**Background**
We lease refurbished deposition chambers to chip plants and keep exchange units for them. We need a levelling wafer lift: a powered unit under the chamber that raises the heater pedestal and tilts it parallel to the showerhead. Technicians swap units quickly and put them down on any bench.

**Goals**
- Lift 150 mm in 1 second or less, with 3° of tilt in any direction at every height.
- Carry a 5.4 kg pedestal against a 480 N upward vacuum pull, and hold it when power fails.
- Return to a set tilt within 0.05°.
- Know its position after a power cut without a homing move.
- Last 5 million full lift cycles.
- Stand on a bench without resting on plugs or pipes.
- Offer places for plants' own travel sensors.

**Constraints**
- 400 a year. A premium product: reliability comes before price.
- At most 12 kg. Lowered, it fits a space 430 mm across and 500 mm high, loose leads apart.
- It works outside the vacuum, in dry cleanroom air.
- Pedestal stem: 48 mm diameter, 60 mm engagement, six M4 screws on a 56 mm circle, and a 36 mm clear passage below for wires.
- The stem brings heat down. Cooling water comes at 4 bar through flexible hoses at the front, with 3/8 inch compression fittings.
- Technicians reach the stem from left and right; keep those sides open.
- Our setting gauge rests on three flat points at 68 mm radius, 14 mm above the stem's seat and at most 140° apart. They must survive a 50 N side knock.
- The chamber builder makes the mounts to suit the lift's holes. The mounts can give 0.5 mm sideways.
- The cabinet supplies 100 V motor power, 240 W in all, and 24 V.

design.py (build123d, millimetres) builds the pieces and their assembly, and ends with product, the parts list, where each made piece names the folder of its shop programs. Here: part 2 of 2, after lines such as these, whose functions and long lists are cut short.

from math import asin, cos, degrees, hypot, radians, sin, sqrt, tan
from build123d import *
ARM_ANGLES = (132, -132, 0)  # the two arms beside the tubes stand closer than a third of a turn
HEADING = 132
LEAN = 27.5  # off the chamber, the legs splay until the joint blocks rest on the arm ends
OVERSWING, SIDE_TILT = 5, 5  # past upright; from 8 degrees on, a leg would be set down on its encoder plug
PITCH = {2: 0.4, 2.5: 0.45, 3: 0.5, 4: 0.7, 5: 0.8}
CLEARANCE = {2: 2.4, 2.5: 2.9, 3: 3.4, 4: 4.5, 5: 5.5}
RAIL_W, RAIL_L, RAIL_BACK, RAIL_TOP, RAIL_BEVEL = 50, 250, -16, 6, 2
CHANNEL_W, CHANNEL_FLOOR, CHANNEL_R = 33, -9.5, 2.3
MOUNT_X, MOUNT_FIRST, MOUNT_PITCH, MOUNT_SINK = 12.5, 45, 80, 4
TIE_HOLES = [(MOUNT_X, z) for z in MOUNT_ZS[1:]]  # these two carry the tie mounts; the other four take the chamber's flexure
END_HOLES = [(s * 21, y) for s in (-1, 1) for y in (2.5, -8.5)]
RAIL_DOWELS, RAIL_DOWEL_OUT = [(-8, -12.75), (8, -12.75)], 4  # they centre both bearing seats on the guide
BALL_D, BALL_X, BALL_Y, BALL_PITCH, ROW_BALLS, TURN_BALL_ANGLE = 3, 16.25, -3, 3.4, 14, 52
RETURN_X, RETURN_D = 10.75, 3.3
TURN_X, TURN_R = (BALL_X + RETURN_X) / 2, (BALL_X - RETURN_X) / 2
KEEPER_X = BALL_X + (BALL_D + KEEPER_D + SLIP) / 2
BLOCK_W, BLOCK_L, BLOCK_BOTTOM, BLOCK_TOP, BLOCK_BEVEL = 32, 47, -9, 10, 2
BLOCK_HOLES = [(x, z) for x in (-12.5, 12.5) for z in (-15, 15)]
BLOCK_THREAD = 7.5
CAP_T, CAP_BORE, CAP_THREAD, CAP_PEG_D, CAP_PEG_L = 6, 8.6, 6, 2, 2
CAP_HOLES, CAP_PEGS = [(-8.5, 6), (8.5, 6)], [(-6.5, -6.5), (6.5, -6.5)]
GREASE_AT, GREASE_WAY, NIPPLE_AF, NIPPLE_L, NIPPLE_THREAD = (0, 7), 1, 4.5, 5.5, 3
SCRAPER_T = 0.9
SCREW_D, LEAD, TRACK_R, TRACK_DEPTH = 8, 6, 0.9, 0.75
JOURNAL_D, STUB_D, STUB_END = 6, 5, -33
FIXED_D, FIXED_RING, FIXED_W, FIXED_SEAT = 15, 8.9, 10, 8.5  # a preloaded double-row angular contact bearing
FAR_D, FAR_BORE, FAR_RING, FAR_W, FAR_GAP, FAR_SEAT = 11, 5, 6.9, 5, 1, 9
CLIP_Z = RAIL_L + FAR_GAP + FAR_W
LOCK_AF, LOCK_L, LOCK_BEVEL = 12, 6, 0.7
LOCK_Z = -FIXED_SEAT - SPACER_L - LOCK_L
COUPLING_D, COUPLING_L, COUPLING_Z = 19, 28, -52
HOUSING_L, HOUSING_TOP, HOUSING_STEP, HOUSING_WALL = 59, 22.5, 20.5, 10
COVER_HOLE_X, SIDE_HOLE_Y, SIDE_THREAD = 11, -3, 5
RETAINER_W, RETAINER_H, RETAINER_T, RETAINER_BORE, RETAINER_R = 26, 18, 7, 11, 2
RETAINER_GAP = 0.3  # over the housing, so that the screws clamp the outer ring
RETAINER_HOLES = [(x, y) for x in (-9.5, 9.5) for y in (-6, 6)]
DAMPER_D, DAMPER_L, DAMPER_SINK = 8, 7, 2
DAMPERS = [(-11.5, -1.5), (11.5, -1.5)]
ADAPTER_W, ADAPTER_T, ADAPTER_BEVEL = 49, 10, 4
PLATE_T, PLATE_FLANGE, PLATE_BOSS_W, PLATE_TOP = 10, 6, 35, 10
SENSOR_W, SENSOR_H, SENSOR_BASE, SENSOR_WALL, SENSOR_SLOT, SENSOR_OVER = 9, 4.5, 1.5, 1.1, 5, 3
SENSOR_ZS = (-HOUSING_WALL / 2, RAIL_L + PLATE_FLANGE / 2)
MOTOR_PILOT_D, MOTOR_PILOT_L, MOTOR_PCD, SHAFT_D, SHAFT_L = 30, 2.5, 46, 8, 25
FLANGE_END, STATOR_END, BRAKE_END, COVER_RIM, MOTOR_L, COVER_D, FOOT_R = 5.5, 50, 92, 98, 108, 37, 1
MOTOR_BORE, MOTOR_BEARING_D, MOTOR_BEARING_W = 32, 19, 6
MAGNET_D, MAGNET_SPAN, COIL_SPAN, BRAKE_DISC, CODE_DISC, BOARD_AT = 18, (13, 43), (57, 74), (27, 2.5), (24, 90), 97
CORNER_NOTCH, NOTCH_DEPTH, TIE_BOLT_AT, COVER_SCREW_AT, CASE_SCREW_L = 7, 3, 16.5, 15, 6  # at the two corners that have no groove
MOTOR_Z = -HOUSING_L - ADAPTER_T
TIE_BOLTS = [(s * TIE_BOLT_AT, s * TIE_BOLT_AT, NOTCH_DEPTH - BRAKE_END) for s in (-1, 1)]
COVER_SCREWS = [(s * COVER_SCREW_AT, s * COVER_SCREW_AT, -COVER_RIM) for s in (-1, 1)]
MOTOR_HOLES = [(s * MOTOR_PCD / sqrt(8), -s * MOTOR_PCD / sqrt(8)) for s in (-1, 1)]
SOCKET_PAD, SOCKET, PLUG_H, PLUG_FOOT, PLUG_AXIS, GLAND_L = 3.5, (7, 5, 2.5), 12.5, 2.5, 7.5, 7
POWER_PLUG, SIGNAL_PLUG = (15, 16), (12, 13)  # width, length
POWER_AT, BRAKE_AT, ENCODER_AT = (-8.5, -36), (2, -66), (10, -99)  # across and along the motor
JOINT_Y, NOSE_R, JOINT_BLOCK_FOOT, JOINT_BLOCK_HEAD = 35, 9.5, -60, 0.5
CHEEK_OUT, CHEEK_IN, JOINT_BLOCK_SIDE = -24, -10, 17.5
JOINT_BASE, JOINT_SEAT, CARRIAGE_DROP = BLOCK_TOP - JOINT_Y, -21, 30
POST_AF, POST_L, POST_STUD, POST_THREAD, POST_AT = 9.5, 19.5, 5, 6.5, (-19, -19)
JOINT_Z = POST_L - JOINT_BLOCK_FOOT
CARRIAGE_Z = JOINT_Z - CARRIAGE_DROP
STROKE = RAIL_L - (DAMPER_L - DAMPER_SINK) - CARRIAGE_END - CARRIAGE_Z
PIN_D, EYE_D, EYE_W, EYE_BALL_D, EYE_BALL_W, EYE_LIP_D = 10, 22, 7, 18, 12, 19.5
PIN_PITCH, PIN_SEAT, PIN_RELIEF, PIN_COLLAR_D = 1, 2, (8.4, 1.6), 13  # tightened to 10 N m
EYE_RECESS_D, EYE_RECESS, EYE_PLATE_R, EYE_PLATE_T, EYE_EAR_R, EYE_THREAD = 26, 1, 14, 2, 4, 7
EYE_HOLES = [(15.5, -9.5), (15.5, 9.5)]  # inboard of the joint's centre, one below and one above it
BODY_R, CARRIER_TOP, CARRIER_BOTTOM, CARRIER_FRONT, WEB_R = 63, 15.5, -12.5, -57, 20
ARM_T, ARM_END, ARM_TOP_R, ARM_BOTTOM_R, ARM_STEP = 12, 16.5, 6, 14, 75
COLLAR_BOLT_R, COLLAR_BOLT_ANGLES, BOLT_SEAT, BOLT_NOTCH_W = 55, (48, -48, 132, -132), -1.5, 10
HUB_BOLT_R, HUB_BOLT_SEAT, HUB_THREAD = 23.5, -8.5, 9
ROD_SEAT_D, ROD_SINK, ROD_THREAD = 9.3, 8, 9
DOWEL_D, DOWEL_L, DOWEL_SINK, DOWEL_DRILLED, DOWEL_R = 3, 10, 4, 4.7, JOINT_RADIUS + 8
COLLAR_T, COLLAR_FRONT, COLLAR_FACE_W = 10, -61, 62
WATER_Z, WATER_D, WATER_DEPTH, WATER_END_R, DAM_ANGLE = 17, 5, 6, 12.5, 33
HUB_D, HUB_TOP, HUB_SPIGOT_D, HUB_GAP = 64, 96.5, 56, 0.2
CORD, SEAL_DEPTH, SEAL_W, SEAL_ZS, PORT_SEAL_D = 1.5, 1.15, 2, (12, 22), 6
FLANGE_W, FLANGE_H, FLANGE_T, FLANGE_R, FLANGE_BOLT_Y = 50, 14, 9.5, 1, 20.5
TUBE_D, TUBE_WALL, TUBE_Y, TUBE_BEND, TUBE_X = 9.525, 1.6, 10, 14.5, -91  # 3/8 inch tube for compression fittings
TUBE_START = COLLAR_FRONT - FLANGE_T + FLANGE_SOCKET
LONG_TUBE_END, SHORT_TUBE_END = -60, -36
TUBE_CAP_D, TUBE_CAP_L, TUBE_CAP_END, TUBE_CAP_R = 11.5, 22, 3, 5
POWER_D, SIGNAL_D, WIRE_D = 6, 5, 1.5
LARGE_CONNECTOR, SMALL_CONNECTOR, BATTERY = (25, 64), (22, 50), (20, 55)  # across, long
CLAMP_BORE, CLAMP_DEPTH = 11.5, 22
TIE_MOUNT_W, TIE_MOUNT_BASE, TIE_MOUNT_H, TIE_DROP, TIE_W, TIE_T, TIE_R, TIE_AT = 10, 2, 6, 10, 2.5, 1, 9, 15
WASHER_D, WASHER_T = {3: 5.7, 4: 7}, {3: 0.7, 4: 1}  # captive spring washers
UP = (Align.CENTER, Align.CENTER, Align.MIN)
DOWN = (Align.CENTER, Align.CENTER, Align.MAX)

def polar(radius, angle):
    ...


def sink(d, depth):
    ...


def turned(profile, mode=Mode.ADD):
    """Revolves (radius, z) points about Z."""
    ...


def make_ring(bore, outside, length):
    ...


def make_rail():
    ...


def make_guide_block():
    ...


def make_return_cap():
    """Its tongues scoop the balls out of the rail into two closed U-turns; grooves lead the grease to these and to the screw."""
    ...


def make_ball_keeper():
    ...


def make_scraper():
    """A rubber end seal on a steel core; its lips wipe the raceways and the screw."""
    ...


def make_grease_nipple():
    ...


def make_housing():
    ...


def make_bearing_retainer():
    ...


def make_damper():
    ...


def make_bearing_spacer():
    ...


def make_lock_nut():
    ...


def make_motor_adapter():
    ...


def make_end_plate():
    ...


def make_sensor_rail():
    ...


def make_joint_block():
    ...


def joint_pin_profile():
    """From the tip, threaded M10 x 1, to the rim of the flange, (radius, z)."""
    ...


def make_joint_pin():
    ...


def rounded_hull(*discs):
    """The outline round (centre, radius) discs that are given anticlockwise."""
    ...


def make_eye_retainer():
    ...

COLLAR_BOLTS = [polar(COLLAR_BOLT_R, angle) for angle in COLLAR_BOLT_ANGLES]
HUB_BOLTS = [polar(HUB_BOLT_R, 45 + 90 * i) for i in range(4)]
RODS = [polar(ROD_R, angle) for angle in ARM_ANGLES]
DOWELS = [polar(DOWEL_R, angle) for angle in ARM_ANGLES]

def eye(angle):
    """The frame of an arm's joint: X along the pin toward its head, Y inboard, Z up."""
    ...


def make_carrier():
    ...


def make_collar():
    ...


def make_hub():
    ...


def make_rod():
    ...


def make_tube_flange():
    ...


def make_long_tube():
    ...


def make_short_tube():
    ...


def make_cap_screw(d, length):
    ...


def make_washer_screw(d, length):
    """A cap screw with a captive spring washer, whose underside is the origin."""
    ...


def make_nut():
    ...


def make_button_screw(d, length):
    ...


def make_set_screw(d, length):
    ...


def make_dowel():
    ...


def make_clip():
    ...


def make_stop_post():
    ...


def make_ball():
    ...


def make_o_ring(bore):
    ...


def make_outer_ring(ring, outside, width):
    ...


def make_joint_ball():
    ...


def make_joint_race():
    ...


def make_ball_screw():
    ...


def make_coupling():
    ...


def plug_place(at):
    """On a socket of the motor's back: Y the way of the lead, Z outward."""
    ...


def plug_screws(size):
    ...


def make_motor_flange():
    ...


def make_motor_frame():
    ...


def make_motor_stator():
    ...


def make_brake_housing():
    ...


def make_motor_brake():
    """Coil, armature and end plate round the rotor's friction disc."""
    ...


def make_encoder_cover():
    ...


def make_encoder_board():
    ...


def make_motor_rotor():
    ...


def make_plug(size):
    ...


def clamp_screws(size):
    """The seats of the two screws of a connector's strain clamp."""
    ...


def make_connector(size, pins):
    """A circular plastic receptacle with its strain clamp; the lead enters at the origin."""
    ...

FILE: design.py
def make_battery_holder():
    r, length = BATTERY[0] / 2, BATTERY[1]
    with BuildPart() as holder:
        turned([(0, 0), (r - 3, 0), (r - 1, 3), (r - 1, 0.25 * length), (r, 0.3 * length), (r, 0.8 * length), (r - 2, 0.9 * length), (r - 4, length), (0, length)])
        Hole(SIGNAL_D / 2)
    return holder.part


def make_battery_plug():
    with BuildPart() as plug:
        Box(7, 4.5, 12, align=UP)
        with Locations((0, 2.6, 7)):
            Box(3, 1, 8)
        with Locations((-1.5, 0, 12), (1.5, 0, 12)):
            Box(2, 2, 5, align=DOWN, mode=Mode.SUBTRACT)
    return plug.part


def make_tie_mount():
    with BuildPart() as mount:
        with BuildSketch():
            SlotCenterPoint((0, -TIE_DROP / 2), (0, 0), TIE_MOUNT_W)
            Circle(CLEARANCE[4] / 2, mode=Mode.SUBTRACT)
        extrude(amount=TIE_MOUNT_BASE)
        with Locations((0, -TIE_DROP)):
            Box(TIE_MOUNT_W, TIE_MOUNT_W - 1, TIE_MOUNT_H, align=UP)
            with Locations((0, 0, TIE_MOUNT_BASE)):
                Box(TIE_MOUNT_W, TIE_W + 1, TIE_T + 0.4, align=UP, mode=Mode.SUBTRACT)
            with Locations((0, 0, TIE_MOUNT_H)):
                Box(TIE_MOUNT_W, TIE_W + 2, 2, mode=Mode.SUBTRACT)
    return mount.part


def make_cable_tie():
    foot = TIE_MOUNT_BASE + 0.4 + TIE_T + 0.5
    with BuildPart() as tie:
        for grow, mode in ((TIE_T, Mode.ADD), (0, Mode.SUBTRACT)):
            extrude(rounded_hull(((0, TIE_AT), TIE_R + grow), *[((s * (TIE_MOUNT_W / 2 + 0.3), foot), 0.5 + grow) for s in (-1, 1)]), TIE_W / 2, both=True, mode=mode)
        with Locations((0, TIE_AT + TIE_R + 0.5)):
            Box(4.5, 4, 4.5, align=(Align.CENTER, Align.MIN, Align.CENTER))
    return tie.part


def make_tube_cap():
    with BuildPart() as cap:
        Cylinder(TUBE_CAP_D / 2, TUBE_CAP_L, align=UP)
        fillet(cap.faces().sort_by(Axis.Z)[0].edges(), TUBE_CAP_R)
        with Locations((0, 0, TUBE_CAP_L)):
            sink(TUBE_D - 0.3, TUBE_CAP_L - TUBE_CAP_END)
    return cap.part


# ---- Places

JOINT_HEIGHT = (JOINT_Z - MOTOR_Z + MOTOR_L - FOOT_R) * cos(radians(LEAN)) - (JOINT_Y - COVER_D / 2 + FOOT_R) * sin(radians(LEAN)) + FOOT_R
CARRIER = Pos(0, 0, JOINT_HEIGHT) * Rot(0, 0, HEADING)
EYES = [CARRIER * eye(angle) for angle in ARM_ANGLES]
JOINTS = [at * Rot(-LEAN, 0, 0) for at in EYES]
LEGS = [at * Pos(0, -JOINT_Y, -JOINT_Z) for at in JOINTS]
BLOCKS = [leg * Pos(0, 0, CARRIAGE_Z) for leg in LEGS]
MOTORS = [leg * Pos(0, 0, MOTOR_Z) for leg in LEGS]
FLANGE = CARRIER * Plane((COLLAR_FRONT, 0, WATER_Z), x_dir=(0, 1, 0), z_dir=(-1, 0, 0)).location
ALONG_PIN, OVER, BACK = Plane.YZ.location, Rot(0, 180, 0), Rot(90, 0, 0)
BLOCK_ENDS = [Pos(0, 0, -BLOCK_L / 2) * OVER, Pos(0, 0, BLOCK_L / 2)]
TIE_MOUNTS = [Pos(x, RAIL_BACK, z) * BACK for x, z in TIE_HOLES]
PLUGS = [(POWER_AT, POWER_PLUG), (BRAKE_AT, SIGNAL_PLUG), (ENCODER_AT, SIGNAL_PLUG)]

# The balls of a carriage: the two return rows, the two loaded rows, then the turns at the lower and the upper end
ROW = [(i - (ROW_BALLS - 1) / 2) * BALL_PITCH for i in range(ROW_BALLS)]
TURN_ACROSS, TURN_ALONG = polar(TURN_R, TURN_BALL_ANGLE)
BALLS = [Pos(s * x, BALL_Y, z) for x in (RETURN_X, BALL_X) for s in (-1, 1) for z in ROW]
BALLS += [end * Pos(s * TURN_X + t * TURN_ACROSS, BALL_Y, TURN_ALONG) for end in BLOCK_ENDS for s in (-1, 1) for t in (-1, 1)]

# How each leg's leads lie, in its frame; a holder, connector or plug is given by where its lead enters and the way it points
HARNESS = [
    {"power": [(-16, -34, -70), (-31, -37, -47), (-26, -31, -13), (-17, -27, 37), (-22, -25, 112), (-6, -25, 158), (14.5, -29, 196)],
     "brake": [(3, -33, -85), (-4, -37, -43), (-32, -39, 3), (-58, -35, 61), (-61, -38, 118), (-33, -45, 158), (12, -35, 196)],
     "encoder": [(12, -31, -135), (6, -41, -99), (-8, -48, -53), (-15, -44, -10), (-31, -34, 50), (-51, -31, 110)],
     "holder": ((-45, -31, 139), (36, 0, 42)), "tail": [(8.5, -29.5, 197), (25, -22, 219)],
     "large": ((46, -18, 216), (43, 32, 30)), "small": ((38, -14, 241), (25, 14, 38)),
     "wire": [(8, -25, 197), (19, -19, 222)], "plug": ((10, -21, 236), (-1, 0, 0))},
    {"power": [(-7, -30, -74), (0, -29, -37), (8, -22, 0), (7, -20.5, 50), (2, -20.5, 110), (4, -22, 150), (14, -28, 178), (8, -28, 202), (-15, -25, 208), (-37, -12, 192)],
     "brake": [(3, -26, -84), (-2, -21, -46), (-10, -20.5, -13), (-18, -25, 15), (-18, -25.5, 38), (-16, -20, 64), (-16, -19.5, 105), (-7, -25, 150), (10, -34, 182), (8, -33, 207),
               (-16, -26, 215), (-39, -9, 198)],
     "encoder": [(12, -31, -135), (13, -29, -100), (14, -23, -55), (23, -21, -10), (48, -4, 30), (73, 19, 72), (80, 20, 108)],
     "holder": ((70, 4, 136), (-18, -26, 45)), "tail": [(35, -37, 201), (6, -42, 207)],
     "large": ((-46, 14, 159), (0, 37, -55)), "small": ((-26, -37, 185), (-36, -12, -35)),
     "wire": [(44, -23, 200), (35, -12, 216)], "plug": ((31, -4, 228), (0, 1, 1))},
    {"power": [(-6, -31, -35), (-9, -28, 10), (-17, -26, 75), (-11, -24, 135), (9, -28, 196), (18, -28, 224), (32, -17, 235), (39, 1, 232)],
     "brake": [(3, -31, -88), (4, -31, -35), (-1, -30, 10), (-10, -29, 65), (-4, -28, 130), (14, -34, 196), (18, -33, 234), (33, -16, 250), (42, 8, 238)],
     "encoder": [(12, -31, -135), (13, -31, -80), (8, -35, -10), (2, -36, 55), (10, -33, 115)],
     "holder": ((13, -38, 148), (-3, -15, 53)), "tail": [(14, -51, 220), (28, -39, 232), (38, -20, 227)],
     "large": ((41, 16, 216), (0, 30, -57)), "small": ((39, -12, 210), (0, 10, -52)),
     "wire": [(7, -52, 216), (6, -44, 232)], "plug": ((2, -34, 242), (-1, 1, 0))},
]


def point(frame, at=(0, 0, 0)):
    return [round(v, 4) for v in (frame * Pos(*at)).position]


def way(frame, direction):
    return [round(v, 6) for v in ((frame * Pos(*direction)).position - frame.position).normalized()]


def aimed(start, direction):
    return Plane(start, z_dir=direction).location


def on(frames, places):
    return [frame * place for frame in frames for place in places]


def lead(k, d, start, between, end, ends_on="leg", finish="black rubber"):
    """A lead of leg k from one (point, direction) to another."""
    points = [Vector(p) for p in (start[0], *between, end[0])]
    ways = [start[1], *[(b - a).normalized() + (c - b).normalized() for a, b, c in zip(points, points[1:], points[2:])], end[1]]
    bodies = ["leg"] * len(between) + [ends_on] * 2
    return {"d": d, "finish": finish, "through": [[f"{body} {k + 1}", point(LEGS[k], p), way(LEGS[k], w)] for body, p, w in zip(bodies, points, ways)]}


def leads(k):
    route = HARNESS[k]
    power, brake, encoder = [((Pos(0, 0, MOTOR_Z) * plug_place(at) * Pos(0, size[1] / 2 + GLAND_L, PLUG_AXIS)).position, (0, 0, 1)) for at, size in PLUGS]
    entry = lambda name, x, y=0, z=0: ((aimed(*route[name]) * Pos(x, y, z)).position, route[name][1])
    return [lead(k, POWER_D, power, [*route["power"], entry("large", SIGNAL_D / 2)[0]], entry("large", SIGNAL_D / 2, 0, CLAMP_DEPTH), "lead end"),
            lead(k, SIGNAL_D, brake, [*route["brake"], entry("large", -POWER_D / 2)[0]], entry("large", -POWER_D / 2, 0, CLAMP_DEPTH), "lead end"),
            lead(k, SIGNAL_D, encoder, [*route["encoder"], *[entry("holder", 0, 0, z)[0] for z in (0, 10, BATTERY[1] - 10, BATTERY[1])], *route["tail"], route["small"][0]], entry("small", 0, 0, CLAMP_DEPTH)),
            lead(k, WIRE_D, entry("holder", 0, 4, BATTERY[1]), route["wire"], route["plug"], finish="red plastic")]


# ---- Copies by leg

ON_LEG = {"Rail": 1, "Rail dowel": 4, "Housing": 1, "Fixed outer ring": 1, "Bearing retainer": 1, "Retainer screw": 4, "Damper": 2, "Housing screw": 4, "Far outer ring": 1,
          "End plate": 1, "End plate screw": 4, "Sensor rail": 1, "Sensor rail screw": 2, "Motor adapter": 1, "Adapter screw": 4, "Motor flange": 1, "Motor frame": 1,
          "Motor stator": 1, "Motor bearing": 2, "Brake housing": 1, "Motor brake": 1, "Encoder cover": 1, "Encoder board": 1, "Motor case screw": 4, "Motor screw": 2,
          "Power plug": 1, "Signal plug": 2, "Plug screw": 6, "Tie mount": 2, "Tie mount screw": 2, "Tie mount nut": 2, "Cable tie": 1, "Encoder connector": 1,
          "Encoder clamp screw": 2, "Battery holder": 1, "Battery plug": 1}
ON_SCREW = {"Ball screw": 1, "Fixed inner ring": 1, "Bearing spacer": 1, "Lock nut": 1, "Lock screw": 1, "Far inner ring": 1, "Clip": 1, "Coupling": 1, "Motor rotor": 1}
ON_CARRIAGE = {"Guide block": 1, "Ball": len(BALLS), "Ball keeper": 2, "Return cap": 2, "Scraper": 2, "Cap screw": 4, "Grease nipple": 1, "Grease plug": 1, "Joint block": 1,
               "Block screw": 4, "Stop post": 1, "Joint pin": 1, "Joint ball": 1}
ON_LEAD = {"Power connector": 1, "Power clamp screw": 2}
ON_ARM = {"Joint race": 1, "Eye retainer": 1, "Eye screw": 2, "Rod": 1, "Rod screw": 1, "Dowel": 1}
MOTOR_PARTS = ("Motor flange", "Motor frame", "Motor stator", "Motor bearing", "Brake housing", "Motor brake", "Encoder cover", "Encoder board", "Motor rotor", "Motor case screw")
SLIDE_PARTS = ("Rail", "Rail dowel", "Housing", "Housing screw", "Motor adapter", "Adapter screw", "End plate", "End plate screw", "Damper", "Ball screw", "Fixed outer ring",
               "Fixed inner ring", "Bearing retainer", "Retainer screw", "Bearing spacer", "Lock nut", "Lock screw", "Far outer ring", "Far inner ring", "Clip", "Guide block",
               "Ball", "Ball keeper", "Return cap", "Scraper", "Cap screw", "Grease nipple", "Grease plug")


def of(k, *names):
    """Leg k's copies of these pieces."""
    count = ON_LEG | ON_SCREW | ON_CARRIAGE | ON_LEAD | ON_ARM
    return [f"{name}-{k * count[name] + i + 1}" for name in names for i in range(count[name])]


def put(copies, frame, direction, travel, **more):
    return {"put": copies, "from": way(frame, direction), "travel": travel, **more}


def leg_steps(k):
    leg, n = LEGS[k], k + 1
    down, inward, outward, left = (0, 0, -1), (0, 1, 0), (0, -1, 0), (-1, 0, 0)
    return [
        {"group": f"joint block {n}", "steps": [{"put": of(k, "Joint block")}, put(of(k, "Stop post"), leg, down, 10)]},
        {"group": f"leg {n}", "steps": [
            {"put": of(k, *SLIDE_PARTS)},
            put(of(k, "Sensor rail"), leg, left, 10),
            put(of(k, "Sensor rail screw"), leg, left, 15),
            put(of(k, "Coupling"), leg, down, 50),
            put(of(k, *MOTOR_PARTS), leg, down, 30),
            put(of(k, "Motor screw"), leg, down, MOTOR_L + 10),
            put([f"@joint block {n}"], leg, inward, 20),
            put(of(k, "Block screw"), leg, inward, 45),
            put(of(k, "Tie mount screw"), leg, inward, 30),
            put(of(k, "Tie mount"), leg, outward, 10),
            put(of(k, "Tie mount nut"), leg, outward, 15)]}]


def carrier_steps():
    up, down, front = (0, 0, 1), (0, 0, -1), (-1, 0, 0)
    numbered = lambda name, count: [f"{name}-{i + 1}" for i in range(count)]
    return [
        {"group": "tubes", "steps": [{"put": ["Tube flange-1"]}, put(["Long tube-1", "Short tube-1"], CARRIER, front, 15)]},
        {"group": "collar", "steps": [{"put": ["Collar-1"]}, put(["Hub seal-1"], CARRIER, down, 10), put(["Hub seal-2"], CARRIER, up, 10)]},
        {"put": ["Carrier-1"]},
        *[step for k, at in enumerate(EYES) for step in (
            put(of(k, "Joint race", "Joint ball"), at, (1, 0, 0), 20), put(of(k, "Eye retainer"), at, (1, 0, 0), 10), put(of(k, "Eye screw"), at, (1, 0, 0), 15))],
        put(numbered("Dowel", 3), CARRIER, up, 10),
        put(["@collar"], CARRIER, up, 15),
        put(["Hub-1"], CARRIER, up, 25),
        put(numbered("Hub screw", len(HUB_BOLTS)), CARRIER, down, 35),
        put(numbered("Collar screw", len(COLLAR_BOLTS)), CARRIER, down, 45),
        put(numbered("Rod", 3), CARRIER, up, 20),
        put(numbered("Rod screw", 3), CARRIER, down, 45),
        put(numbered("Port seal", 2), CARRIER, front, 10),
        put(["@tubes"], CARRIER, front, 15),
        put(numbered("Flange screw", 2), CARRIER, front, 25),
        put(["Tube cap-1"], CARRIER, down, 25)]


def pinning_steps(k):
    """The joint block slides over its arm along the pin."""
    return [put([f"@leg {k + 1}"], LEGS[k], (-1, 0, 0), 40), put(of(k, "Joint pin"), LEGS[k], (1, 0, 0), 45)]


def harness_steps(k):
    leg = LEGS[k]
    return [
        put(of(k, "Power plug", "Signal plug"), leg, (0, -1, 0), 15),
        put(of(k, "Plug screw"), leg, (0, -1, 0), 20),
        *[put(of(k, *names), leg, (0, -1, 0), 60) for names in (  # they come on the plugs' leads
            ("Battery holder", "Battery plug"), ("Power connector", "Power clamp screw"), ("Encoder connector", "Encoder clamp screw"))],
        {"put": of(k, "Cable tie"), "in_place": "tied"}]


def leg_joints(k):
    # In the chamber all three rails hang upright from its flexures and close a loop through the carrier;
    # the flexures give the 0.3 mm that 3 degrees of levelling ask. They and their base plate are the chamber's
    # Off the chamber the first leg stands still and the others hang from the carrier, so their joints run the other way
    n, leg, first = k + 1, LEGS[k], k == 0
    sign = 1 if first else -1
    chain = (f"leg {n}", f"carriage {n}", "carrier")[::sign]
    slide, ball = (chain[:2], chain[1:])[::sign]
    return [
        {"name": f"slide {n}", "type": "slide", "on": slide[0], "moves": slide[1], "at": point(BLOCKS[k]), "axis": way(leg, (0, 0, sign)), "range": [0, STROKE]},
        {"name": f"joint {n}", "type": "ball", "on": ball[0], "moves": ball[1], "at": point(JOINTS[k]), "axis": way(leg, (-sign, 0, 0)),
         "range": {"tilt": [-SIDE_TILT, SIDE_TILT], "lean": [-SIDE_TILT, SIDE_TILT], "turn": [0, LEAN + OVERSWING]}, "lifted": True}][::sign] + [
        {"name": f"screw {n}", "type": "hinge", "on": f"leg {n}", "moves": f"screw {n}", "at": point(leg), "axis": way(leg, (0, 0, 1))},
        {"name": f"lead end {n}", "type": "ball", "on": f"leg {n}", "moves": f"lead end {n}", "at": point(leg, HARNESS[k]["large"][0]), "axis": way(leg, HARNESS[k]["large"][1]),
         "slack": True}]


def levelled(lift, pitch=0, roll=0):
    """The strokes that raise the carrier and tilt it about the first joint, with every foot on the floor."""
    moved = Pos(Vector(way(LEGS[0], (0, 0, 1))) * lift) * EYES[0] * Rot(0, roll, 0) * Rot(-pitch, 0, 0) * EYES[0].inverse()
    foot = (0, COVER_D / 2 - FOOT_R, MOTOR_Z - MOTOR_L + FOOT_R)
    strokes = [max(0, round((point(moved * leg, foot)[2] - FOOT_R) / way(moved * leg, (0, 0, 1))[2], 2)) for leg in LEGS[1:]]
    return {"slide 1": lift, "slide 2": strokes[0], "slide 3": strokes[1], "joint 1.turn": pitch, "joint 1.tilt": roll}


def made(name, material, finish, **more):
    return {name: {"folder": name.lower().replace(" ", "_"), "material": material, "finish": finish, **more}}


def bought(name, what, finish=None, **more):
    return {name: {"bought": what, **({"finish": finish} if finish else {}), **more}}


def socket_threads(at, size):
    return [{"male": False, "d": 2, "pitch": PITCH[2], "from": point(plug_place(at), (x, y, 0)), "to": point(plug_place(at), (x, y, -SOCKET_PAD))} for x, y in plug_screws(size)]


def female(d, mouths, inward, depth):
    return [{"male": False, "d": d, "pitch": PITCH[d], "from": list(at), "to": list(Vector(at) + Vector(inward) * depth)} for at in mouths]


def male(d, pitch, start, end):
    return [{"male": True, "d": d, "pitch": pitch, "from": [0, 0, start], "to": [0, 0, end]}]


ALUMINIUM, STAINLESS, FREE_CUTTING = "aluminium 6061-T6", "stainless steel 304", "stainless steel 303"
MATT, BLACK, BRIGHT = "#bdbdbb anodised aluminium", "#1d1d1f anodised aluminium", "stainless steel"
MOTOR = "AC servo motor 100 V 80 W 3000 rpm, 40 mm frame, with 24 V brake and 17-bit absolute encoder"
SLIDE = "U-rail ball screw slide, size 26 (THK KR2606A type): rail 50 x 250, screw 8 x 6, preloaded, with flange for a 40 mm motor"
EYE_BEARING = "PTFE-lined spherical plain bearing GEG10C, 10 x 22 x 12"
POWER_CONNECTOR = "circular plastic connector with strain clamp, 7 pins, 250 V 13 A"
ENCODER_CONNECTOR = "circular plastic connector with strain clamp, 8 pins, 60 V 5 A"
RATED_TORQUE, PEAK_TORQUE, RPM, EFFICIENCY = 0.255, 0.86, 3000, 0.9
PAYLOAD, VACUUM_PULL, LEG_LOAD, WATER_BAR, PROCESS_LIFT, LEVELLING = 5.4, 480, 195, 4, 130, 3
THRUST = 6283 * EFFICIENCY / LEAD  # newtons for each newton metre

if __name__ == "__main__":
    def copies(piece, places):
        return [place * piece for place in places]

    def on_legs(piece, *places):
        return copies(piece, on(LEGS, places or [Pos()]))

    def on_carrier(piece, *places):
        return copies(piece, on([CARRIER], places or [Pos()]))

    slide_screw, clamp_screw = make_washer_screw(3, 16), make_button_screw(2.5, 8)
    fixed_bearing, far_bearing = Pos(0, 0, -FIXED_SEAT), Pos(0, 0, RAIL_L + FAR_GAP)
    harness = lambda name: [leg * aimed(*route[name]) for leg, route in zip(LEGS, HARNESS)]

    assembly = Compound(children=[
        *on_legs(make_rail()),  # Rail
        *on_legs(make_dowel(), *[Pos(x, y, z) for z in (-RAIL_DOWEL_OUT, RAIL_L + RAIL_DOWEL_OUT - DOWEL_L) for x, y in RAIL_DOWELS]),  # Rail dowel
        *on_legs(make_housing()),  # Housing
        *on_legs(slide_screw, *[Pos(x, y, -HOUSING_WALL) * OVER for x, y in END_HOLES]),  # Housing screw
        *on_legs(make_outer_ring(FIXED_RING, FIXED_D, FIXED_W), fixed_bearing),  # Fixed outer ring
        *on_legs(make_ring(JOURNAL_D, FIXED_RING, FIXED_W), fixed_bearing),  # Fixed inner ring
        *on_legs(make_bearing_retainer(), Pos(0, 0, RETAINER_GAP)),  # Bearing retainer
        *on_legs(make_cap_screw(3, 12), *[Pos(x, y, RETAINER_GAP + RETAINER_T) for x, y in RETAINER_HOLES]),  # Retainer screw
        *on_legs(make_damper(), *[Pos(x, y, RAIL_L + DAMPER_SINK) * OVER for x, y in DAMPERS]),  # Damper
        *on_legs(make_ball_screw()),  # Ball screw
        *on_legs(make_bearing_spacer(), Pos(0, 0, LOCK_Z + LOCK_L)),  # Bearing spacer
        *on_legs(make_lock_nut(), Pos(0, 0, LOCK_Z)),  # Lock nut
        *on_legs(make_set_screw(3, 3), Pos(0, JOURNAL_D / 2 + 3, LOCK_Z + LOCK_L / 2) * Rot(-90, 0, 0)),  # Lock screw
        *on_legs(make_outer_ring(FAR_RING, FAR_D, FAR_W), far_bearing),  # Far outer ring
        *on_legs(make_ring(FAR_BORE, FAR_RING, FAR_W), far_bearing),  # Far inner ring
        *on_legs(make_clip(), Pos(0, 0, CLIP_Z)),  # Clip
        *on_legs(make_end_plate(), Pos(0, 0, RAIL_L)),  # End plate
        *on_legs(make_washer_screw(3, 12), *[Pos(x, y, RAIL_L + PLATE_FLANGE) for x, y in END_HOLES]),  # End plate screw
        *on_legs(make_sensor_rail(), Pos(-RAIL_W / 2, SIDE_HOLE_Y, 0) * Rot(0, 0, 90)),  # Sensor rail
        *on_legs(make_cap_screw(2.5, 5), *[Pos(-RAIL_W / 2 - SENSOR_BASE, SIDE_HOLE_Y, z) * Rot(0, -90, 0) for z in SENSOR_ZS]),  # Sensor rail screw
        *on_legs(make_coupling(), Pos(0, 0, COUPLING_Z)),  # Coupling
        *on_legs(make_motor_adapter(), Pos(0, 0, MOTOR_Z)),  # Motor adapter
        *on_legs(slide_screw, *[Pos(x, y, HOUSING_WALL - HOUSING_L) for x, y in END_HOLES]),  # Adapter screw
        *copies(make_motor_flange(), MOTORS),  # Motor flange
        *copies(make_motor_frame(), MOTORS),  # Motor frame
        *copies(make_motor_stator(), MOTORS),  # Motor stator
        *copies(make_ring(SHAFT_D + 0.06, MOTOR_BEARING_D, MOTOR_BEARING_W), on(MOTORS, [Pos(0, 0, -FLANGE_END), Pos(0, 0, -STATOR_END - MOTOR_BEARING_W)])),  # Motor bearing
        *copies(make_brake_housing(), MOTORS),  # Brake housing
        *copies(make_motor_brake(), MOTORS),  # Motor brake
        *copies(make_encoder_cover(), MOTORS),  # Encoder cover
        *copies(make_encoder_board(), on(MOTORS, [Pos(0, 0, -BOARD_AT)])),  # Encoder board
        *copies(make_motor_rotor(), MOTORS),  # Motor rotor
        *copies(make_cap_screw(2, CASE_SCREW_L), on(MOTORS, [Pos(*at) * OVER for at in TIE_BOLTS + COVER_SCREWS])),  # Motor case screw
        *copies(make_washer_screw(4, 14), on(MOTORS, [Pos(x, y, -FLANGE_END) * OVER for x, y in MOTOR_HOLES])),  # Motor screw
        *copies(make_plug(POWER_PLUG), on(MOTORS, [plug_place(POWER_AT)])),  # Power plug
        *copies(make_plug(SIGNAL_PLUG), on(MOTORS, [plug_place(BRAKE_AT), plug_place(ENCODER_AT)])),  # Signal plug
        *copies(make_cap_screw(2, 5), on(MOTORS, [plug_place(at) * Pos(x, y, PLUG_FOOT) for at, size in PLUGS for x, y in plug_screws(size)])),  # Plug screw
        *on_legs(make_tie_mount(), *TIE_MOUNTS),  # Tie mount
        *on_legs(make_cap_screw(4, 10), *[Pos(x, CHANNEL_FLOOR - MOUNT_SINK, z) * Rot(-90, 0, 0) for x, z in TIE_HOLES]),  # Tie mount screw
        *on_legs(make_nut(), *on(TIE_MOUNTS, [Pos(0, 0, TIE_MOUNT_BASE)])),  # Tie mount nut
        *on_legs(make_cable_tie(), TIE_MOUNTS[1] * Pos(0, -TIE_DROP, 0) * Rot(90, 0, 0)),  # Cable tie
        *copies(make_connector(LARGE_CONNECTOR, 7), harness("large")),  # Power connector
        *copies(clamp_screw, on(harness("large"), clamp_screws(LARGE_CONNECTOR))),  # Power clamp screw
        *copies(make_connector(SMALL_CONNECTOR, 8), harness("small")),  # Encoder connector
        *copies(clamp_screw, on(harness("small"), clamp_screws(SMALL_CONNECTOR))),  # Encoder clamp screw
        *copies(make_battery_holder(), harness("holder")),  # Battery holder
        *copies(make_battery_plug(), harness("plug")),  # Battery plug
        *copies(make_guide_block(), BLOCKS),  # Guide block
        *copies(make_ball(), on(BLOCKS, BALLS)),  # Ball
        *copies(make_ball_keeper(), on(BLOCKS, [Pos(KEEPER_X, BALL_Y), Pos(-KEEPER_X, BALL_Y) * OVER])),  # Ball keeper
        *copies(make_return_cap(), on(BLOCKS, BLOCK_ENDS)),  # Return cap
        *copies(make_scraper(), on(BLOCKS, on(BLOCK_ENDS, [Pos(0, 0, CAP_T)]))),  # Scraper
        *copies(make_button_screw(2.5, 12), on(BLOCKS, on(BLOCK_ENDS, [Pos(x, y, CAP_T + SCRAPER_T) for x, y in CAP_HOLES]))),  # Cap screw
        *copies(make_grease_nipple(), on(BLOCKS, [BLOCK_ENDS[0] * Pos(*GREASE_AT, CAP_T + SCRAPER_T)])),  # Grease nipple
        *copies(make_set_screw(3, 3), on(BLOCKS, [BLOCK_ENDS[1] * Pos(*GREASE_AT, CAP_T + SCRAPER_T)])),  # Grease plug
        *copies(make_joint_block(), JOINTS),  # Joint block
        *copies(make_cap_screw(4, 10), on(JOINTS, [Pos(x, JOINT_SEAT, z - CARRIAGE_DROP) * Rot(-90, 0, 0) for x, z in BLOCK_HOLES])),  # Block screw
        *copies(make_stop_post(), on(JOINTS, [Pos(*POST_AT, JOINT_BLOCK_FOOT) * OVER])),  # Stop post
        *copies(make_joint_pin(), on(JOINTS, [ALONG_PIN])),  # Joint pin
        *copies(make_joint_ball(), on(JOINTS, [ALONG_PIN])),  # Joint ball
        *copies(make_joint_race(), on(EYES, [ALONG_PIN])),  # Joint race
        *copies(make_eye_retainer(), on(EYES, [ALONG_PIN * Pos(0, 0, ARM_T / 2)])),  # Eye retainer
        *copies(make_button_screw(3, 8), on(EYES, [ALONG_PIN * Pos(x, y, ARM_T / 2 + EYE_PLATE_T) for x, y in EYE_HOLES])),  # Eye screw
        *on_carrier(make_carrier()),  # Carrier
        *on_carrier(make_dowel(), *[Pos(x, y, CARRIER_TOP - DOWEL_SINK) for x, y in DOWELS]),  # Dowel
        *on_carrier(make_rod(), *[Pos(x, y, CARRIER_TOP - ROD_SINK) * Rot(0, 0, angle + 30) for (x, y), angle in zip(RODS, ARM_ANGLES)]),  # Rod
        *on_carrier(make_cap_screw(5, 16), *[Pos(x, y, BOLT_SEAT) * OVER for x, y in RODS]),  # Rod screw
        *on_carrier(make_collar()),  # Collar
        *on_carrier(make_cap_screw(5, 25), *[Pos(x, y, BOLT_SEAT) * OVER for x, y in COLLAR_BOLTS]),  # Collar screw
        *on_carrier(make_hub()),  # Hub
        *on_carrier(make_cap_screw(4, 20), *[Pos(x, y, HUB_BOLT_SEAT) * OVER for x, y in HUB_BOLTS]),  # Hub screw
        *on_carrier(make_o_ring(HUB_SPIGOT_D), *[Pos(0, 0, z) for z in SEAL_ZS]),  # Hub seal
        FLANGE * make_tube_flange(),  # Tube flange-1
        *copies(make_o_ring(PORT_SEAL_D), on([FLANGE], [Pos(s * TUBE_Y, 0, -SEAL_DEPTH / 2) for s in (-1, 1)])),  # Port seal
        *copies(make_cap_screw(3, 16), on([FLANGE], [Pos(s * FLANGE_BOLT_Y, 0, FLANGE_T) for s in (-1, 1)])),  # Flange screw
        *on_carrier(make_long_tube(), Pos(TUBE_START, TUBE_Y, WATER_Z)),  # Long tube
        *on_carrier(make_short_tube(), Pos(TUBE_START, -TUBE_Y, WATER_Z)),  # Short tube
        *on_carrier(make_tube_cap(), Pos(TUBE_X, -TUBE_Y, SHORT_TUBE_END - TUBE_CAP_END)),  # Tube cap
    ])

    product = {
        "name": "Three-leg levelling wafer lift",
        "yearly": 400,
        "part_of": "wafer deposition chamber",
        "pieces": {
            **made("Sensor rail", "aluminium 6063-T6", "aluminium"),

            **made("Joint block", ALUMINIUM, MATT, threads=[{"male": False, "d": PIN_D, "pitch": PIN_PITCH, "from": [CHEEK_OUT, 0, 0], "to": [CHEEK_IN - PIN_SEAT, 0, 0]}]),
            **made("Joint pin", FREE_CUTTING, BRIGHT, threads=male(PIN_D, PIN_PITCH, CHEEK_OUT, joint_pin_profile()[2][1])),
            **made("Eye retainer", ALUMINIUM, MATT),
            **made("Carrier", ALUMINIUM, MATT),
            **made("Collar", ALUMINIUM, MATT),
            **made("Hub", ALUMINIUM, "aluminium"),
            **made("Rod", FREE_CUTTING, BRIGHT),
            **made("Tube flange", STAINLESS, BRIGHT),
            **made("Long tube", STAINLESS, BRIGHT),
            **made("Short tube", STAINLESS, BRIGHT),
            **bought("Rail", SLIDE, "#aaa59b steel", grams=1115),
            **bought("Guide block", SLIDE, "blackened steel", grams=188, threads=female(4, [(x, BLOCK_TOP, z) for x, z in BLOCK_HOLES], (0, -1, 0), BLOCK_THREAD)),
            **bought("Housing", SLIDE, BLACK, grams=127, threads=female(2.5, [(-RAIL_W / 2, SIDE_HOLE_Y, SENSOR_ZS[0])], (1, 0, 0), SIDE_THREAD)),
            **bought("End plate", SLIDE, BLACK, grams=27, threads=female(2.5, [(-RAIL_W / 2, SIDE_HOLE_Y, PLATE_FLANGE / 2)], (1, 0, 0), SIDE_THREAD)),
            **bought("Motor adapter", SLIDE, BLACK, grams=39, threads=female(4, [(x, y, 0) for x, y in MOTOR_HOLES], (0, 0, 1), ADAPTER_T)),
            **{name: {"bought": SLIDE, "finish": finish, "grams": grams} for name, finish, grams in (
                ("Ball screw", "steel", 99), ("Fixed outer ring", "steel", 6), ("Fixed inner ring", "steel", 2), ("Far outer ring", "steel", 1.2), ("Far inner ring", "steel", 0.6),
                ("Bearing retainer", BLACK, 6), ("Bearing spacer", "steel", 0.5), ("Lock nut", "blackened steel", 4), ("Lock screw", "blackened steel", 0.1),
                ("Clip", "blackened steel", 0.2), ("Damper", "black rubber", 0.4), ("Rail dowel", "steel", 0.5), ("Ball", "steel", 0.11), ("Ball keeper", BRIGHT, 0.06),
                ("Return cap", "black plastic", 4), ("Scraper", "black rubber", 2), ("Grease nipple", "brass", 0.6), ("Grease plug", "blackened steel", 0.1),
                ("Cap screw", BRIGHT, 0.6), ("Retainer screw", BRIGHT, 1.1), ("End plate screw", BRIGHT, 1.2), ("Housing screw", BRIGHT, 1.4), ("Adapter screw", BRIGHT, 1.4))},
            **bought("Motor flange", MOTOR, "aluminium", grams=25),
            **bought("Motor frame", MOTOR, "black paint", grams=90, threads=socket_threads(*PLUGS[0])),
            **bought("Motor stator", MOTOR, "copper", grams=160),
            **bought("Motor bearing", MOTOR, "steel", grams=8),
            **bought("Brake housing", MOTOR, "#9b9b9b paint", grams=95, threads=socket_threads(*PLUGS[1])),
            **bought("Motor brake", MOTOR, "steel", grams=105),
            **bought("Encoder cover", MOTOR, "black plastic", grams=20, threads=socket_threads(*PLUGS[2])),
            **bought("Encoder board", MOTOR, "green plastic", grams=8),
            **bought("Motor rotor", MOTOR, "steel", grams=115),
            **bought("Motor case screw", MOTOR, "blackened steel", grams=0.3),
            **bought("Motor screw", "socket cap screw M4 x 14 with captive spring washer, stainless", BRIGHT, grams=2.5, threads=male(4, PITCH[4], 0, WASHER_T[4] - 14)),
            **bought("Coupling", "slit clamp coupling 19 x 28, bores 5 and 8, 1 N m", "aluminium", grams=17),
            **bought("Joint race", EYE_BEARING, "steel", grams=8),
            **bought("Joint ball", EYE_BEARING, "steel", grams=13),
            **bought("Dowel", f"ISO2338 {DOWEL_D}x{DOWEL_L}"),
            **bought("Stop post", "hexagon standoff M4, 9.5 x 19.5, stainless", BRIGHT, grams=12, threads=male(4, PITCH[4], 0, -POST_STUD)),
            **bought("Hub seal", f"ORING {HUB_SPIGOT_D}x{CORD}", material="rubber FKM"),
            **bought("Port seal", f"ORING {PORT_SEAL_D}x{CORD}", material="rubber FKM"),
            **bought("Tube cap", "push-on shipping cap for 3/8 inch tube", "black rubber", material="TPE", grams=2),
            **bought("Power plug", "angled motor power plug, 4 pins, 250 V 5 A", "black plastic", grams=14),
            **bought("Signal plug", "angled motor brake or encoder plug, 60 V 1 A", "black plastic", grams=9),
            **bought("Power connector", POWER_CONNECTOR, "black plastic", grams=25),
            **bought("Power clamp screw", POWER_CONNECTOR, "zinc steel", grams=0.4),
            **bought("Encoder connector", ENCODER_CONNECTOR, "black plastic", grams=18),
            **bought("Encoder clamp screw", ENCODER_CONNECTOR, "zinc steel", grams=0.4),
            **bought("Battery holder", "sleeved in-line encoder backup battery holder, 3.6 V primary cell with protection diode", "black rubber", grams=20),
            **bought("Battery plug", "two-pin latching plug, 3 A", "black plastic", grams=1),
            **bought("Tie mount", "screw-on cable tie mount, M4", "white plastic", material="PA6", grams=1),
            **bought("Cable tie", "cable tie 2.5 x 100", "black plastic", material="PA6", grams=0.3),
            **{name: {"bought": size, "finish": BRIGHT} for name, size in {
                "Flange screw": "ISO4762 M3x16", "Sensor rail screw": "ISO4762 M2.5x5", "Plug screw": "ISO4762 M2x5", "Block screw": "ISO4762 M4x10",
                "Hub screw": "ISO4762 M4x20", "Collar screw": "ISO4762 M5x25", "Rod screw": "ISO4762 M5x16", "Eye screw": "ISO7380 M3x8",
                "Tie mount screw": "ISO4762 M4x10", "Tie mount nut": "ISO4032 M4"}.items()},
        },
        "bodies": {
            **{f"{body} {k + 1}": of(k, *names) for k in range(3) for body, names in (("leg", ON_LEG), ("screw", ON_SCREW), ("carriage", ON_CARRIAGE), ("lead end", ON_LEAD))},
            "carrier": [*[copy for k in range(3) for copy in of(k, *ON_ARM)], "Carrier-1", "Collar-1", "Hub-1", "Tube flange-1", "Long tube-1", "Short tube-1",
                        *[f"{name}-{i + 1}" for name, count in (("Collar screw", 4), ("Hub screw", 4), ("Hub seal", 2), ("Port seal", 2), ("Flange screw", 2)) for i in range(count)]],
            "shipping cap": ["Tube cap-1"],
        },
        "joins": [
            ["Long tube-1", "Tube flange-1", "weld"], ["Short tube-1", "Tube flange-1", "weld"],  # TIG fillets
            *[join for k in range(3) for join in (
                [*of(k, "Coupling", "Ball screw"), "clamp"], [*of(k, "Coupling", "Motor rotor"), "clamp"], [*of(k, "Joint race"), "Carrier-1", "press"],
                [f"Dowel-{k + 1}", "Carrier-1", "press"], [*of(k, "Cable tie"), of(k, "Tie mount")[1], "tie"],
                [*of(k, "Joint pin", "Joint block"), "glue"])],  # thread locker, as on every screw
        ],
        "joints": [*[joint for k in range(3) for joint in leg_joints(k)],
                   {"name": "shipping cap", "type": "slide", "on": "carrier", "moves": "shipping cap", "at": point(CARRIER, (TUBE_X, -TUBE_Y, SHORT_TUBE_END)), "axis": [0, 0, -1],
                    "range": [0, TUBE_CAP_L], "comes_out": True, "holds_by": ["Tube cap-1", "Short tube-1"]}],
        "stops": [stop for k in range(3) for stop in (
            {"joint": f"slide {k + 1}", "at": 0, "between": of(k, "Stop post", "Housing")},
            {"joint": f"slide {k + 1}", "at": STROKE, "between": [of(k, "Scraper")[1], of(k, "Damper")[0]]},
            *[{"joint": f"joint {k + 1}.turn", "at": end, "between": [*of(k, "Joint block"), "Carrier-1"]} for end in (0, LEAN + OVERSWING)])],
        "couples": [{"follows": f"screw {k + 1}", "drive": f"slide {k + 1}", "ratio": -360 / LEAD, "between": of(k, "Ball screw", "Guide block"), "unit": True} for k in range(3)],
        "drives": [{"joint": f"slide {k + 1}", "by": of(k, "Motor frame", "Motor rotor"), "rated": round(RATED_TORQUE * THRUST), "peak": round(PEAK_TORQUE * THRUST),
                    "speed": RPM * LEAD / 60, "brake": True} for k in range(3)],
        "tools": [{"on": "Hub-1", "at": point(CARRIER, (0, 0, HUB_TOP)), "payload_kg": PAYLOAD}],
        # Supplies come from the tool's cabinet, which holds an amplifier for each leg and the stop circuit.
        # Motor: 100 V three-phase from its amplifier, 1.3 A rated and 4.5 A peak; 4 x 0.75 mm2 with earth, power connector to power plug.
        # Brake: 24 V 0.27 A from the amplifier's brake output; 2 x 0.5 mm2, power connector to the upper signal plug.
        # Encoder: 5 V 0.1 A and serial data to the amplifier's encoder input; screened pairs, encoder connector to the lower signal plug.
        # Turn count: 3.6 V from the cell in the battery holder; its two-pin plug takes a spare cell while that is changed
        # The cabinet fuses each supply, and each motor's frame is earthed through its power lead
        # The tool's stop button cuts all three amplifiers and the brake supply, so that the brakes close.
        "cables": [cable for k in range(3) for cable in leads(k)],
        "order": [*[step for k in range(3) for step in leg_steps(k)], *carrier_steps(), *[step for steps in (pinning_steps, harness_steps) for k in range(3) for step in steps(k)]],
        "show": [
            {"move": levelled(PROCESS_LIFT), "seconds": 1.5},
            *[{"move": levelled(PROCESS_LIFT, *tilts), "seconds": 0.75} for tilts in ((0, LEVELLING), (LEVELLING, 0), (0, -LEVELLING), (0, 0))],
            {"move": levelled(0), "seconds": 1.5},
        ],
        "carries": [{"on": ["Hub-1"], "newtons": round(9.81 * PAYLOAD)}],
        "spec": {
            "grams": 10500,
            "volts": 100, "watts": 240,
            "work": [{"drive": f"slide {k + 1}", "by": "motor", "out": f"slide {k + 1}", "travel": 150, "newtons": LEG_LOAD, "rated": round(RATED_TORQUE * THRUST)} for k in range(3)],
            "loads": [{"on": "Hub-1", "newtons": VACUUM_PULL, "way": [0, 0, 1], "at": point(CARRIER, (0, 0, HUB_TOP))}, {"in": "Collar-1", "bar": WATER_BAR}],
            "flows": [{"of": "water", "bar": WATER_BAR, "in": point(CARRIER, (TUBE_X, TUBE_Y, LONG_TUBE_END + 2)), "out": point(CARRIER, (TUBE_X, -TUBE_Y, SHORT_TUBE_END + 2)),
                       "open": {"shipping cap": TUBE_CAP_L}, "bore": 3}],
        },
    }
